We need a tissue embedding cassette for pathology labs: the small perforated box with a hinged, tear-off lid that carries one sample from the grossing bench to the archive. Labs print it while it's open, put the tissue in, shut it and run it through formalin, ethanol, xylene and molten paraffin at up to 65 °C. Then they tear the lid off by hand and cast the tissue in wax on the base, which holds the block on a -10 °C cold plate, in the microtome and in the drawer for decades. Plan on 20 million a year, all colours together.

The lab's equipment fixes some sizes. Moulds, microtome clamps and drawers take a base 40 x 28 mm over its outermost walls, within 0.2 mm, and 6 mm high. The printer wants a smooth face at 35 degrees at one short end, with a clear 7.4 x 25.7 mm field, and nothing in the way of its head. Head or thumb may press there with 15 N. Shut, keep it under 8 mm thick so the baskets hold a full load. Samples run to 24 x 20 mm and 3.5 mm thick.

Fluid has to get through fast, so I want at least 35% open over the sample's room, in the floor and in the lid. No gap in the shut box may be wider than 1.2 mm; smaller bits go in paper or between foam pads, which push the lid outwards with about 2 N. Shutting and opening should each take 5 to 15 N with a gloved hand, including hot and wet out of the processor. People shut it once, sometimes twice. The wax block mustn't come off the base while it's being cut. Keep it to 3 g, because each extra gram is 20 tonnes of material a year.

# The design

**What the lab equipment leaves me**

The outside of the base is given: 40 x 28 x 6 mm, with a 35° face at one end. That face has to be at least 7.4 mm long up the slope. I start it 33.6 mm from the rear wall. It runs down to a short upright nose and measures 7.7 x 27.8 mm, so the print field fits. What remains behind it is a chamber with a 26.2 x 30 mm mouth, 5.3 mm deep over a 0.7 mm floor. The side walls are 0.9 mm thick at the top.

The hinge could go on any side. At the label end, the open lid would lie in front of the print head. On a long side, the latch would have to stand on the opposite long side and take its room from the 28 mm width. At the rear, the open lid lies clear of the printer, and the latch falls at the label end, where the space under the sloped face is free anyway. I hinge it at the rear.

Next, the openings. Round holes of 1.2 mm, the widest gap allowed, with 0.8 mm bars in the closest packing give 1.13 / (0.866 x 2²) = 33% open, which is short of 35%. Slots do better. I use 64 in the floor and 64 in the lid, each 5.3 x 0.98 mm at 1.78 mm pitch, which leaves 0.8 mm bars. At their narrow ends they open about 40% of the chamber's area, even after the gate dome and a kerb at the rear cover parts of six floor slots. They taper by 1° and are wider on the chamber side, so wax that sets through the floor is keyed to it.

**Material**

The hinge asks for polypropylene, but hot xylene swells it, it is soft at 65 °C and it turns brittle on the cold plate. Polystyrene and ABS dissolve. Acetal withstands the whole sequence and makes a good spring. Its weakness is as a hinge, but this lid closes once or twice, not thousands of times. I choose acetal and design the hinge around it.

**A fold with room to curl**

A flat film level with the wall tops would fold flat on itself, with almost no inner radius, and acetal would crack. I sink the film under a cove 0.45 mm deep, so that it curls into an open loop. The film is 0.2 mm thick and about 2 mm long round its arc. Half a turn spread evenly strains its skin by 0.1 x π / 2 = 16%. I allow 20% for uneven bending, against 25 to 40% at break. It yields and keeps a set, which is acceptable here.

A window that runs from the fold into the lid leaves two webs there, each a little over 8 mm wide. Their outer ends are V-notched there, so a sideways pull starts a tear.

Since a web may still crack, the lid also carries a tongue, 4.2 mm wide and 3.5 mm high. It swings in under the top bar of the rear wall and reaches 0.7 mm beneath it, with 0.22 mm of play. With both webs gone, it still holds the rear of the lid down.

**A latch that lets the lid do the bending**

The hook is 3.75 mm wide and 3.1 mm high, and tapers from 0.85 mm at the root to 0.5 mm at the neck. Its barb catches 0.38 mm under a ledge on the outside of the chamber's front wall.

On a rigid root this hook would fail. Even taken as 0.67 mm thick throughout, it has a stiffness of 3 x 2800 x 0.094 / 2.34³ = 62 N/mm. A deflection of 0.38 mm would then need 23 N and put about 120 MPa on the root, where acetal yields near 65 MPa. So I cut a window in the lid behind the hook and stand the hook on the strip that is left, about 1 mm wide. The strip twists and brings the stiffness down to an estimated 16 to 18 N/mm. The hook then sees about 7 N, and its root 7 x 2.34 / 0.45 = 36 MPa.

The barb's back slopes at 20°. In a straight pull with friction of 0.25, only tan(20° - 14°) = 0.10 of the load pushes it off the ledge, so foam pads don't open the box. A tab at one front corner does. It reaches 5.7 mm out over the falling label face, which leaves about 3 mm for a fingertip under its end. Lifting it bows the front of the lid and tilts the barb off.

Two lugs on the lid bear on the inside of the front wall while the hook catches on its outside. The barb's grip therefore doesn't depend on the soft hinge. A 1.5 mm rim covers the seam, including the 0.1 mm by which the latched lid can lift.

**One straight pull**

At 20 million a year this is injection moulding. Assuming a 10 s cycle and 6,000 hours, one cavity makes about 2.2 million, so I need about ten. With that many, I want no slides. The cassette is moulded open and flat, and every undercut is reached along the pull. Posts through the two lid windows form the undersides of barb and tongue lip. The ledge and the rear bar are cored from below, through the hollow under the label and through a socket that opens downward. General draft is 1°, with 3° on the chamber's walls and where steel shuts on steel at the hook and tongue.

The label has an even 0.9 mm wall with no ribs behind it, since a rib would sink the print face. The 0.2 mm webs would choke the flow to the lid, so base and lid each get a gate at the centre. The two flows then meet at or near the webs, where a weld line could crack below the 25% I count on; a flow study has to place it outside them before the tool is cut. Both scars sit in dimples below the outer faces. The base's dimple is 0.5 mm deep, and a low dome above it keeps the floor thick there.

Nothing is bought in and nothing is assembled. The pieces cool flat and are packed with the hinge unflexed. At the first closing the tongue goes in first, then the hook's head, the lugs and the rim, and the barb snaps last.

**Against the brief**

- Base: met as drawn, 39.9 x 28.0 mm over the walls and 6 mm high. The length has only 0.1 mm left for moulding scatter, and whether production holds that is still to be measured. Draft takes 0.1 mm a side toward the underside. Tearing leaves a thin stub of web, up to 0.9 mm long, behind the rear wall. That makes up to 40.8 mm where the equipment takes 40.2 mm, so after tearing the length is missed. The notches must move to the rear wall and the window must be lengthened to reach it, so that no more than 0.2 mm of web is left. Lengthwise jaws find only about 1.2 mm of flat nose. The fit in moulds and lengthwise clamps after tearing is therefore to be tested.
- Label: met for angle and field. For 15 N on a 10 mm wide strip spanning 9 mm, the 1 mm deck beside the latch slot sees at most 15 x 9 / 4 / 0.8 = 42 MPa, below yield. The 0.9 mm label wall has no slot in it and sees 15 x 9 / 4 / 1.35 = 25 MPa. The shut lid's tab hides a strip at one end of the label face, 4 mm wide at the tab's tip and 9.3 mm at its root.
- Thickness shut: met, 7.1 mm.
- Sample: met. There is 27 mm between kerb and lugs, 24.4 mm between the rim's sides and 4.35 mm over the dome.
- Open area and gaps: met, about 40%, and 0.98 mm at the widest way out of the chamber. The lid's two windows are wider, but they lie over the end walls.
- Foam pads: met by calculation. With friction of 0.1 and half the stiffness, the barb still holds about 12 N against 2 N.
- Hand forces: I estimate 5 to 9 N to shut and about 5 N to open, dry and cold, to be measured on first mouldings. Hot and wet, both fall below 5 N, opening to an estimated 2.7 N, so that target is missed. A stiffer hook would overload the strip it stands on, and the corners of its window already yield slightly at the first opening. Before release strip and hook must both be made stronger and stiffer, until shutting and opening both take 5 to 15 N, cold as well as hot and wet.
- Two closings, tearing by hand, and a soak in the full chemical sequence: to be tested. I expect about three closings and a 15 N tear. Decades in the drawer aren't shown; the acetal supplier's ageing data must cover them.
- Wax: the slots key the block; cutting is to be tested. The rear socket stays open above its 2.5 mm kerb, so wax can run out there if the base is filled higher. How high labs fill it is a question for the buyer, still open; if it is above the kerb, the kerb must be made higher and stand further forward, clear of the tongue's swing.
- Mass: met, 2.11 cm³ x 1.41 = 2.98 g. With a 0.9 mm floor and a 1.2 mm label wall it would be 3.2 g, or 4 tonnes a year more. I save the 0.14 cm³ there because a thinner lid would bow more easily under the tab, and it already opens too easily when hot. Acetal has to run about 35 mm from the base's gate to the nose, 50 times the floor's thickness; that floor and label wall still fill is to be tested on first mouldings. Only 0.02 g is left for a stronger strip and hook.

The stronger latch and the shorter stub are not in the model yet: it still has the weaker strip and hook, and its notches are still at the fold.

design.py (build123d, millimetres) builds the pieces and their assembly, and ends with product, the parts list, where each made piece names the folder of its shop programs. Its other words: order: each copy with the way it comes from, and how far; show: about six seconds of the product at work; limbs: a latch, tab or flap that bends as part of its piece; yearly: how many are made in a year; spec: the ratings, loads, sizes and flows of such a product.

FILE: design.py
"""Hinged tissue embedding cassette: one acetal moulding, lying open as it is moulded."""
from math import radians, tan

from build123d import *


# The fold lies along x at y = 0, level with the wall tops. The base is at -y, the lid at +y;
# every FRONT, REAR and _Y is a distance from the fold, so that equal ones meet when the lid is shut.
WIDTH, LENGTH, HEIGHT, WALL, LID_T = 28, 40, 6, 1, 1.1
CORNER_R, EDGE_R, ROOT_R = 0.8, 0.4, 0.25
DRAFT, SHUT_DRAFT = 1, 3
HINGE_GAP = 0.9
BASE_FRONT = HINGE_GAP + LENGTH

# Chamber and flow grids
CHAMBER_W, CHAMBER_L, FLOOR, GRID_Y = 26.2, 30, 0.7, 16.8
CHAMBER_REAR, CHAMBER_FRONT = GRID_Y - CHAMBER_L / 2, GRID_Y + CHAMBER_L / 2
SLOT_L, SLOT_W, CROSS_W, RIB_RISE = 5.3, 0.98, 1.3, 0.15
COLUMNS, ROWS, COLUMN_PITCH, ROW_PITCH = 2, 8, 6.25, 1.78  # in each quarter of a grid
QUARTER_W, QUARTER_L = (COLUMNS - 1) * COLUMN_PITCH + SLOT_L, (ROWS - 1) * ROW_PITCH + SLOT_W
GRID_W, GRID_L = 2 * QUARTER_W + CROSS_W, 2 * QUARTER_L + CROSS_W
GRID_REAR, GRID_FRONT = GRID_Y - GRID_L / 2, GRID_Y + GRID_L / 2
RIB_X = (QUARTER_W + CROSS_W) / 2
DOME_R, DOME_H = 2, 1.5

# Dimples (y, z, diameter, depth) that sink the two gate scars below the outer faces
BASE_GATE = -GRID_Y, 0, 2.2, 0.5
LID_GATE = GRID_Y, HEIGHT - LID_T, 1.3, 0.25
DIMPLE_DRAFT = 30

# Label face, deck and latch slot
LABEL_ANGLE, LABEL_REAR = 35, 34.5  # takes the cassette printer's 7.4 x 25.7 field
LATCH_W, LATCH_L, LATCH_REAR = 5.2, 1.05, 32.9
NOTCH_W, NOTCH_L, NOTCH_FLARE, NOTCH_SLOPE, NOTCH_H = 5.2, 0.35, 35, 12, 3
FRONT_WALL, LEDGE_DEPTH, LATCH_LEAD = 0.55, 2.1, 0.25
LEDGE_Y = LATCH_REAR - LEDGE_DEPTH * tan(radians(DRAFT))
HOLLOW_W, LABEL_T = 25.9, 0.9

# Hinge and rear socket
WEB_SPAN, WEB_ROOT_SPAN, WEB_L, TEAR_R = 21.2, 26.6, 2.2, 0.1
WINDOW_W, WINDOW_R = 4.7, 0.2
WEB_T, WEB_R, COVE_R, COVE_DEPTH = 0.2, 0.1, 1.35, 0.45  # shut, the loop's skin is strained 20%
SOCKET_W, SOCKET_FRONT = 5.4, 3.05
KERB_W, KERB_FRONT, KERB_H = 7, 3.75, 2.5
BAR_DEPTH, BAR_FLAT_FRONT, BAR_LEAD = 2.5, 1.55, 0.5

# Lid, opening tab and rim
LID_FRONT, LID_EDGE_T = 34, 0.95
TAB_FRONT, TAB_TIP_W, TAB_ANGLE = 39.7, 4, 32
STEP_FRONT, STEP_W = 35.7, 9.3
PAD_L, PAD_H, PAD_R = 3.1, 0.5, 0.5
RIM_H, RIM_PLAY, RIM_EDGE_R, RIM_GAP, RIM_END_SLOPE = 1.5, 0.16, 0.3, 7.3, 20
RIM_FRONT = CHAMBER_FRONT - RIM_PLAY
LUG_W, LUG_X, LUG_H, LUG_SEAT, LUG_TIP = 3.2, 10, 2.4, 1, 0.15

# Hook and tongue
HOOK_W, HOOK_TIP, HOOK_TIP_Y, HOOK_WINDOW_W, HOOK_WINDOW_R = 3.75, 0.25, 32.85, 4.4, 0.3
HOOK_T, HOOK_NECK = 0.85, 0.5  # the root stands 0.4 further out, for stiffness and the least wall
HOOK_H, HOOK_PLAY, BARB_BACK, FOOT_R = 3.1, 0.05, 20, 0.6
BITE, BARB_PLAY = 0.38, 0.1  # the barb's reach under the ledge, and its room below it to spring home
HOOK_Y = LATCH_REAR + HOOK_PLAY
BARB_ROOT = LEDGE_Y + HOOK_PLAY, LEDGE_DEPTH + BARB_PLAY - HOOK_PLAY * tan(radians(BARB_BACK))
BARB_TIP = LEDGE_Y - BITE, LEDGE_DEPTH + BARB_PLAY + BITE * tan(radians(BARB_BACK))
TONGUE_W, TONGUE_Y, TONGUE_REAR = 4.2, 2.02, 1.2
TONGUE_H, TONGUE_PLAY, HEEL_R = 3.5, 0.22, 0.8
TONGUE_LIP = BAR_DEPTH + TONGUE_PLAY
TONGUE_CATCH = [(TONGUE_REAR, TONGUE_LIP), (TONGUE_Y - ROOT_R, TONGUE_LIP), (TONGUE_Y, TONGUE_LIP - ROOT_R)]

# Ejector pads on the grids, and ejector marks (x, y, diameter) on the flat faces
EJECTOR_D, EJECTOR_OFFSET, EJECTOR_RISE, MARK_DEPTH = 1.4, 9.2, 0.2, 0.04
MARKS = [(-10.3, 34, 3.4), (6.6, 33, EJECTOR_D), *[(side * 6.9, -32.9, EJECTOR_D) for side in (-1, 1)]]
BLADE_X, BLADE_Y, BLADE_T = 4.6, 1.4, 0.6  # flat ejectors on the rear wall, clear of the webs

FROM_EDGE, HANGING = (Align.CENTER, Align.MIN), (Align.CENTER, Align.MAX)
TOP = Plane.XY.offset(HEIGHT)
SECTION = Plane.YZ.shift_origin(TOP.origin)  # y, and height above the wall tops
LABEL = Plane((0, -LABEL_REAR, HEIGHT)).rotated((LABEL_ANGLE, 0, 0))


def lean(height, angle=DRAFT):
    return height * tan(radians(angle))


def extrude_drafted(height, angle=DRAFT, mode=Mode.ADD):
    """Extrudes the pending sketch up or down; its sides lean in by the angle (out, if it is negative)."""
    prisms = extrude(amount=height, dir=(0, 0, 1), mode=Mode.PRIVATE)
    start = prisms.vertices().sort_by(Axis.Z)[0 if height > 0 else -1]
    neutral = Plane((0, 0, start.Z), z_dir=(0, 0, height))
    add([p.draft(p.faces().filter_by(Plane.XY, reverse=True), neutral, angle) for p in prisms.solids()], mode=mode)


def upstand(section, width):
    """A section that stands on the lid's inner face, with drafted ends."""
    with BuildPart() as post:
        extrude(section, amount=width / 2, both=True)
        with BuildSketch(Plane.XZ.shift_origin(TOP.origin)):
            Trapezoid(width, HEIGHT, 90 - SHUT_DRAFT, align=FROM_EDGE)
        extrude(amount=-TAB_FRONT, mode=Mode.INTERSECT)
    return post.part


def slots(y, z, depth):
    """The 64 flow slots of a grid. Their draft widens them toward the chamber."""
    with BuildPart() as blades:
        with BuildSketch(Plane((0, y, z))):
            with GridLocations(QUARTER_W + CROSS_W, QUARTER_L + CROSS_W, 2, 2):
                with GridLocations(COLUMN_PITCH, ROW_PITCH, COLUMNS, ROWS):
                    Rectangle(SLOT_L, SLOT_W)
        extrude_drafted(-depth)
    return blades.part


def ribs(y, z):
    """The three low lengthwise ribs of a grid, and its four ejector pads."""
    with BuildPart() as raised:
        with BuildSketch(Plane((0, y, z), x_dir=(1, 0, 0), z_dir=(0, -1, 0))):
            Trapezoid(CROSS_W, RIB_RISE, 45, align=FROM_EDGE)
            with GridLocations(2 * RIB_X, 0, 2, 1):
                Trapezoid(COLUMN_PITCH - SLOT_L, RIB_RISE, 45, align=FROM_EDGE)
        extrude(amount=GRID_L / 2 + RIB_RISE, both=True)
        with BuildSketch(Plane((0, y, z))):
            with Locations((RIB_X, 0), (-RIB_X, 0), (0, EJECTOR_OFFSET), (0, -EJECTOR_OFFSET)):
                Circle(EJECTOR_D / 2)
        extrude_drafted(EJECTOR_RISE, SHUT_DRAFT)
    return raised.part


def marks():
    """The shallow prints of the ejector pins on tab, lid, deck and rear wall."""
    with BuildPart() as pins:
        with BuildSketch(TOP):
            for x, y, diameter in MARKS:
                with Locations((x, y)):
                    Circle(diameter / 2)
            with Locations((BLADE_X, -BLADE_Y), (-BLADE_X, -BLADE_Y)):
                SlotOverall(EJECTOR_D, BLADE_T)
        extrude_drafted(-MARK_DEPTH, SHUT_DRAFT)
    return pins.part


def chamber():
    """The room for the sample, with the lead-in notch in its front wall."""
    with BuildPart() as room:
        with BuildSketch(TOP), Locations((0, -GRID_Y)):
            Rectangle(CHAMBER_W, CHAMBER_L)
        extrude_drafted(FLOOR - HEIGHT, SHUT_DRAFT)
        fillet(room.edges().group_by(Axis.Z)[0], ROOT_R)
        with BuildSketch(TOP), Locations((0, -CHAMBER_FRONT - NOTCH_L)):
            mouth = NOTCH_W / 2 + lean(NOTCH_H, NOTCH_FLARE)
            Polygon((-NOTCH_W / 2, 0), (NOTCH_W / 2, 0), (mouth, NOTCH_H), (-mouth, NOTCH_H), align=None)
        extrude_drafted(-NOTCH_H, NOTCH_SLOPE)
    return room.part


def latch_lead():
    """The latch slot's mouth, chamfered in front to lead in the hook of a lid whose webs have cracked."""
    with BuildPart() as mouth:
        for depth, length in (0, LATCH_L + LATCH_LEAD), (LATCH_LEAD, LATCH_L):
            with BuildSketch(TOP.offset(-depth)), Locations((0, -LATCH_REAR - length / 2)):
                flare = 2 * lean(2 * LATCH_LEAD - depth)
                Rectangle(LATCH_W + flare, length + flare)
        loft(ruled=True)
    return mouth.part


def socket():
    """The opening for the tongue, from the underside up to the rear wall's top bar: a flat behind a lead-in."""
    under = HEIGHT - BAR_DEPTH
    with BuildPart() as opening:
        with BuildSketch():
            Rectangle(SOCKET_W, 2 * SOCKET_FRONT)
        extrude_drafted(under + BAR_LEAD, SHUT_DRAFT)
        with BuildSketch(Plane.YZ):
            Polygon((-BAR_FLAT_FRONT, under), (SOCKET_FRONT, under), (SOCKET_FRONT, HEIGHT),
                    (-BAR_FLAT_FRONT - BAR_DEPTH, HEIGHT), align=None)
        extrude(amount=SOCKET_W, both=True, mode=Mode.SUBTRACT)
    return opening.part


def hollow():
    # An even wall backs the label, so the print face has no sink marks; the hollow vents by the latch slot
    rear, front = CHAMBER_FRONT + FRONT_WALL, BASE_FRONT - WALL
    with BuildPart() as pocket:
        with BuildSketch(), Locations((0, -front)):
            Rectangle(HOLLOW_W, front - rear, align=FROM_EDGE)
        extrude_drafted(HEIGHT - WALL)
        split(bisect_by=LABEL.offset(-LABEL_T), keep=Keep.BOTTOM)
        fillet(pocket.edges().filter_by_position(Axis.Z, ROOT_R, HEIGHT), ROOT_R)
    return pocket.part


def base():
    with BuildPart() as tray:
        with BuildSketch(TOP), Locations((0, -HINGE_GAP - LENGTH / 2)):
            RectangleRounded(WIDTH, LENGTH, CORNER_R)
        extrude_drafted(-HEIGHT)
        fillet(tray.edges().group_by(Axis.Z)[0], EDGE_R)
        split(bisect_by=LABEL, keep=Keep.BOTTOM)
        add([chamber(), hollow(), slots(-GRID_Y, FLOOR, FLOOR)], mode=Mode.SUBTRACT)
        add(ribs(-GRID_Y, FLOOR))

        # Ledge that the barb catches under
        with BuildSketch(TOP.offset(-WALL)), Locations((0, -CHAMBER_FRONT - NOTCH_L)):
            Rectangle(LATCH_W, LATCH_L, align=HANGING)
        extrude_drafted(WALL - LEDGE_DEPTH)

        # Latch slot through the deck
        with BuildSketch(TOP), Locations((0, -LATCH_REAR - LATCH_L / 2)):
            Rectangle(LATCH_W, LATCH_L)
        extrude_drafted(-LEDGE_DEPTH, -DRAFT, Mode.SUBTRACT)
        add(latch_lead(), mode=Mode.SUBTRACT)

        # Kerb round the socket: with the tongue it keeps the sample in
        with BuildSketch(), Locations((0, -KERB_FRONT)):
            Rectangle(KERB_W, KERB_FRONT - CHAMBER_REAR, align=FROM_EDGE)
        extrude_drafted(KERB_H)
        add(socket(), mode=Mode.SUBTRACT)

        # Dome over the base's gate
        with Locations((0, -GRID_Y, DOME_H - DOME_R)):
            Sphere(DOME_R)
        split(bisect_by=Plane.XY)
    return tray.part


def lid():
    left, right = -WIDTH / 2, WIDTH / 2
    step, tab_tip = left + STEP_W, left + TAB_TIP_W
    with BuildPart() as cover:
        with BuildSketch(TOP) as outline:
            Polygon((left, HINGE_GAP), (right, HINGE_GAP), (right, LID_FRONT), (step, LID_FRONT),
                    (step, STEP_FRONT), (tab_tip + lean(TAB_FRONT - STEP_FRONT, TAB_ANGLE), STEP_FRONT),
                    (tab_tip, TAB_FRONT), (left, TAB_FRONT), align=None)
            fillet(outline.vertices().sort_by_distance((step, LID_FRONT))[1:], CORNER_R)
        extrude_drafted(-LID_T)
        fillet(cover.edges().group_by(Axis.Z)[0], EDGE_R)

        # Beside the tab the front strip thins toward its edge
        with BuildSketch(SECTION.offset(step)):
            Polygon((GRID_FRONT, -LID_T), (LID_FRONT, -LID_T), (LID_FRONT, -LID_EDGE_T), align=None)
        extrude(amount=WIDTH, mode=Mode.SUBTRACT)

        # Finger pad
        with BuildSketch(TOP) as pad, Locations((left, TAB_FRONT)):
            Polygon((0, 0), (0, -PAD_L), (TAB_TIP_W + lean(PAD_L, TAB_ANGLE), -PAD_L), (TAB_TIP_W, 0), align=None)
            fillet(pad.vertices().group_by(Axis.Y)[-1], CORNER_R)
            fillet(pad.vertices().group_by(Axis.Y)[0], PAD_R)
        extrude_drafted(PAD_H)
        fillet(cover.edges().group_by(Axis.Z)[-1], EDGE_R)

        # Rim that enters the chamber and covers the seam
        with BuildSketch(TOP):
            with Locations((0, GRID_Y)):
                RectangleRounded(CHAMBER_W - 2 * RIM_PLAY, CHAMBER_L - 2 * RIM_PLAY, CORNER_R)
                Rectangle(GRID_W, GRID_L, mode=Mode.SUBTRACT)
        extrude_drafted(RIM_H)
        fillet(cover.edges().group_by(Axis.Z)[-1].sort_by(Axis.Y)[-1], RIM_EDGE_R)
        with BuildSketch(TOP):
            Rectangle(RIM_GAP, GRID_Y)
        extrude_drafted(2 * RIM_H, -RIM_END_SLOPE, Mode.SUBTRACT)
        add(slots(GRID_Y, HEIGHT, LID_T), mode=Mode.SUBTRACT)
        add(ribs(GRID_Y, HEIGHT))

        # Square land on the rim opposite the hook
        with BuildSketch(SECTION, mode=Mode.PRIVATE) as land:
            Polygon((GRID_FRONT, 0), (RIM_FRONT, 0), (RIM_FRONT + lean(RIM_H), RIM_H),
                    (GRID_FRONT + lean(RIM_H), RIM_H), align=None)
        add(upstand(land.sketch, HOOK_W))

        # Two lugs lead the rim in, then bear on the front wall opposite the hook, so the barb cannot slide off
        with BuildSketch(SECTION, mode=Mode.PRIVATE) as lug:
            tip = GRID_FRONT + lean(LUG_H)
            with BuildLine():
                back = Polyline((tip + LUG_TIP, LUG_H), (tip, LUG_H), (GRID_FRONT, 0), (CHAMBER_FRONT, 0))
                seat = Line(back @ 1, (CHAMBER_FRONT - lean(LUG_SEAT, SHUT_DRAFT), LUG_SEAT))
                TangentArc(seat @ 1, back @ 0, tangent=seat % 1)
            make_face()
        wedge = upstand(lug.sketch, LUG_W)
        with GridLocations(2 * LUG_X, 0, 2, 1):
            add(wedge)

        # Hook: a pointed head that finds the slot, a ramp to shut it, and a back that the tab can pry off
        with BuildSketch(SECTION, mode=Mode.PRIVATE) as hook:
            Polygon((HOOK_Y, 0), (HOOK_Y + HOOK_T, 0), (BARB_ROOT[0] + HOOK_NECK, BARB_TIP[1]),
                    (HOOK_TIP_Y + HOOK_TIP, HOOK_H), (HOOK_TIP_Y, HOOK_H), BARB_TIP, BARB_ROOT, align=None)
        add(upstand(hook.sketch, HOOK_W))
        fillet(cover.edges(Select.LAST).group_by(Axis.Z)[0].filter_by(Axis.Y), FOOT_R)

        # Window under the barb
        with BuildSketch(TOP) as window, Locations((0, RIM_FRONT)):
            Rectangle(HOOK_WINDOW_W, HOOK_Y - RIM_FRONT, align=FROM_EDGE)
            fillet(window.vertices(), HOOK_WINDOW_R)
        extrude_drafted(-LID_T, -DRAFT, Mode.SUBTRACT)

        # Tongue: its flat lip swings under the rear wall's top bar, and holds the lid if the webs crack
        with BuildSketch(SECTION, mode=Mode.PRIVATE) as tongue:
            Polygon((TONGUE_Y, 0), (GRID_REAR, 0), (GRID_REAR - lean(TONGUE_H), TONGUE_H),
                    (TONGUE_REAR + lean(TONGUE_H), TONGUE_H), *TONGUE_CATCH, align=None)
            for end, radius in (0, RIM_EDGE_R), (-1, HEEL_R):
                fillet(tongue.vertices().group_by(Axis.Y)[-1].sort_by(Axis.X)[end], radius)
        add(upstand(tongue.sketch, TONGUE_W))
    return cover.part


def cove():
    """The room inside the fold, in which the webs curl to an open loop instead of creasing."""
    with BuildPart() as room:
        with BuildSketch(SECTION), Locations((0, COVE_R - COVE_DEPTH)):
            Circle(COVE_R)
        extrude(amount=WIDTH, both=True)
    return room.part


def hinge():
    """The bridge between base and lid: an even film under the cove, notched at both ends for tearing off."""
    with BuildPart() as web:
        with BuildSketch(TOP) as plan:
            Polygon((-WEB_SPAN / 2, 0), (WEB_SPAN / 2, 0), (WEB_ROOT_SPAN / 2, WEB_L / 2),
                    (-WEB_ROOT_SPAN / 2, WEB_L / 2), align=None)
            mirror(about=Plane.XZ)
            fillet(plan.vertices().group_by(Axis.Y)[1], TEAR_R)
        extrude_drafted(-LID_T)
        with BuildSketch(SECTION) as relief:
            Trapezoid(2 * (HINGE_GAP + lean(LID_T)), LID_T, 90 - DRAFT, align=HANGING)
            with Locations((0, EDGE_R - LID_T)):  # the roots end above the lid's rounded edge
                Rectangle(2 * WEB_L, LID_T, align=HANGING)
            with Locations((0, COVE_R - COVE_DEPTH)):
                Circle(COVE_R + WEB_T, mode=Mode.SUBTRACT)
            fillet(relief.vertices().group_by(Axis.Y)[-1], WEB_R)
        extrude(amount=WIDTH, both=True, mode=Mode.SUBTRACT)
    return web.part


def make_cassette():
    with BuildPart() as cassette:
        add([base(), hinge(), lid()])

        # Window under the tongue; it parts the bridge into two webs
        with BuildSketch(TOP):
            RectangleRounded(WINDOW_W, TONGUE_Y, WINDOW_R, align=FROM_EDGE)
        extrude_drafted(-LID_T, -DRAFT, Mode.SUBTRACT)
        add([cove(), marks()], mode=Mode.SUBTRACT)

        for y, z, diameter, depth in BASE_GATE, LID_GATE:
            with BuildSketch(Plane((0, y, z))):
                Circle(diameter / 2)
            extrude_drafted(depth, DIMPLE_DRAFT, Mode.SUBTRACT)
    return cassette.part


if __name__ == "__main__":
    assembly = Compound(children=[
        Location((0, 0, 0)) * make_cassette(),  # Cassette-1
    ])

AJAR, SHUT = 175, 180  # lid angles: the barb meets the deck; the lid lands on the wall tops
BACK = -7  # the tab meets the bench; in the hand the lid bends on to the rear wall at -80
TAB = [(TAB_TIP_W - WIDTH) / 2, TAB_FRONT - PAD_L / 2, HEIGHT + PAD_H]
OVER_HOOK = [0, GRID_FRONT, HEIGHT - LID_T]
SIDE = [WIDTH / 2, -GRID_Y, HEIGHT / 2]
CASSETTE = "Cassette-1"
LATCH_AND_HINGE = [[CASSETTE, CASSETTE], "yielding of the hinge webs"]  # the pair is barb and ledge

product = {
    "name": "Hinged tissue embedding cassette",
    "yearly": 20_000_000,  # all colours together, estimated
    "pieces": {"Cassette": {"folder": "cassette", "material": "acetal (POM)", "finish": "#f9a64e plastic"}},
    # The webs fold by yielding and keep a set. The hook's flexing, its catch, both stops and the tearing off
    # all happen within one moulding, so the lid is a single limb that turns on the fold
    "limbs": [{"name": "lid", "of": CASSETTE, "box": [[-WIDTH, 0, 0], [WIDTH, LENGTH, 2 * HEIGHT]],
               "at": [0, 0, HEIGHT], "axis": [1, 0, 0], "range": [BACK, SHUT]}],
    "order": [{"put": [CASSETTE]}],
    "show": [{"move": {"lid": AJAR}, "seconds": 2.5}, {"move": {"lid": SHUT}, "seconds": 1},
             {"move": {"lid": AJAR}, "seconds": 1}, {"move": {"lid": 0}, "seconds": 1.5}],
    "spec": {
        "size": [WIDTH, BASE_FRONT + TAB_FRONT, HEIGHT + TONGUE_H],
        "grams": 2.98,
        "mates": [],  # the 40 x 28 base follows the trade's custom; no standard covers it
        "wetted": [CASSETTE],
        "meets": ["water", "formalin", "ethanol", "xylene", "paraffin wax"],
        "range_c": [-10, 65],
        "celsius": [-10, 65],
        "drop_mm": 900,
        "loads": [{"on": CASSETTE, "newtons": 15, "way": [0, 0, -1], "at": [0, -LABEL_REAR, HEIGHT]}],  # a thumb
        # The hook gives 0.38 at about 18 N/mm, the webs fold at about 13 N mm, and friction is 0.25. The tab bows
        # the lid and swings the hook off its ledge, with whole or cracked webs alike; a push from inside does not.
        "acts": [
            {"act": "lift", "mate": "bench", "grip": CASSETTE, "at": SIDE, "by": ["weight"],
             "curve": [[0, 0.03], [50, 0.03]], "source": "worked"},
            {"act": "swing the lid over and snap it shut", "joint": "lid", "from": 0, "to": SHUT,
             "grip": CASSETTE, "at": OVER_HOOK, "hold": CASSETTE, "by": LATCH_AND_HINGE, "source": "worked",
             "curve": [[0, 0], [20, 0.4], [AJAR, 0.4], [175.9, 9], [176.1, 2.3], [179.5, 4], [179.6, -1],
                       [179.8, 0.4], [SHUT, 3]]},
            {"act": "pry the lid open by its tab", "joint": "lid", "from": SHUT, "to": 0,
             "grip": CASSETTE, "at": TAB, "hold": CASSETTE, "by": LATCH_AND_HINGE, "source": "worked",
             "curve": [[SHUT, 0], [179.8, 0], [179.5, 5.2], [179.3, 2.5], [176, 1.5], [AJAR, 0], [150, 0.35],
                       [0, 0.35]]},
            {"act": "tear the lid off sideways", "mate": "lid", "grip": CASSETTE, "at": TAB, "hold": CASSETTE,
             "by": ["tearing of the hinge webs from a notch"], "source": "estimated",
             "curve": [[0, 0], [2, 15], [8, 6], [12, 1], [15, 8], [25, 0]]},
            {"act": "seat the base on the embedding mould", "mate": "embedding mould", "grip": CASSETTE, "at": SIDE,
             "by": ["back pressure of molten wax"], "curve": [[0, 0], [2.5, 0.1], [3, 1]], "source": "estimated"},
            {"act": "set the base in the opened microtome clamp", "mate": "cassette clamp 40 x 28", "grip": CASSETTE,
             "at": SIDE, "by": ["wax on the jaws"], "curve": [[0, 0], [4, 1], [5, 5]], "source": "estimated"},
        ],
    },
}
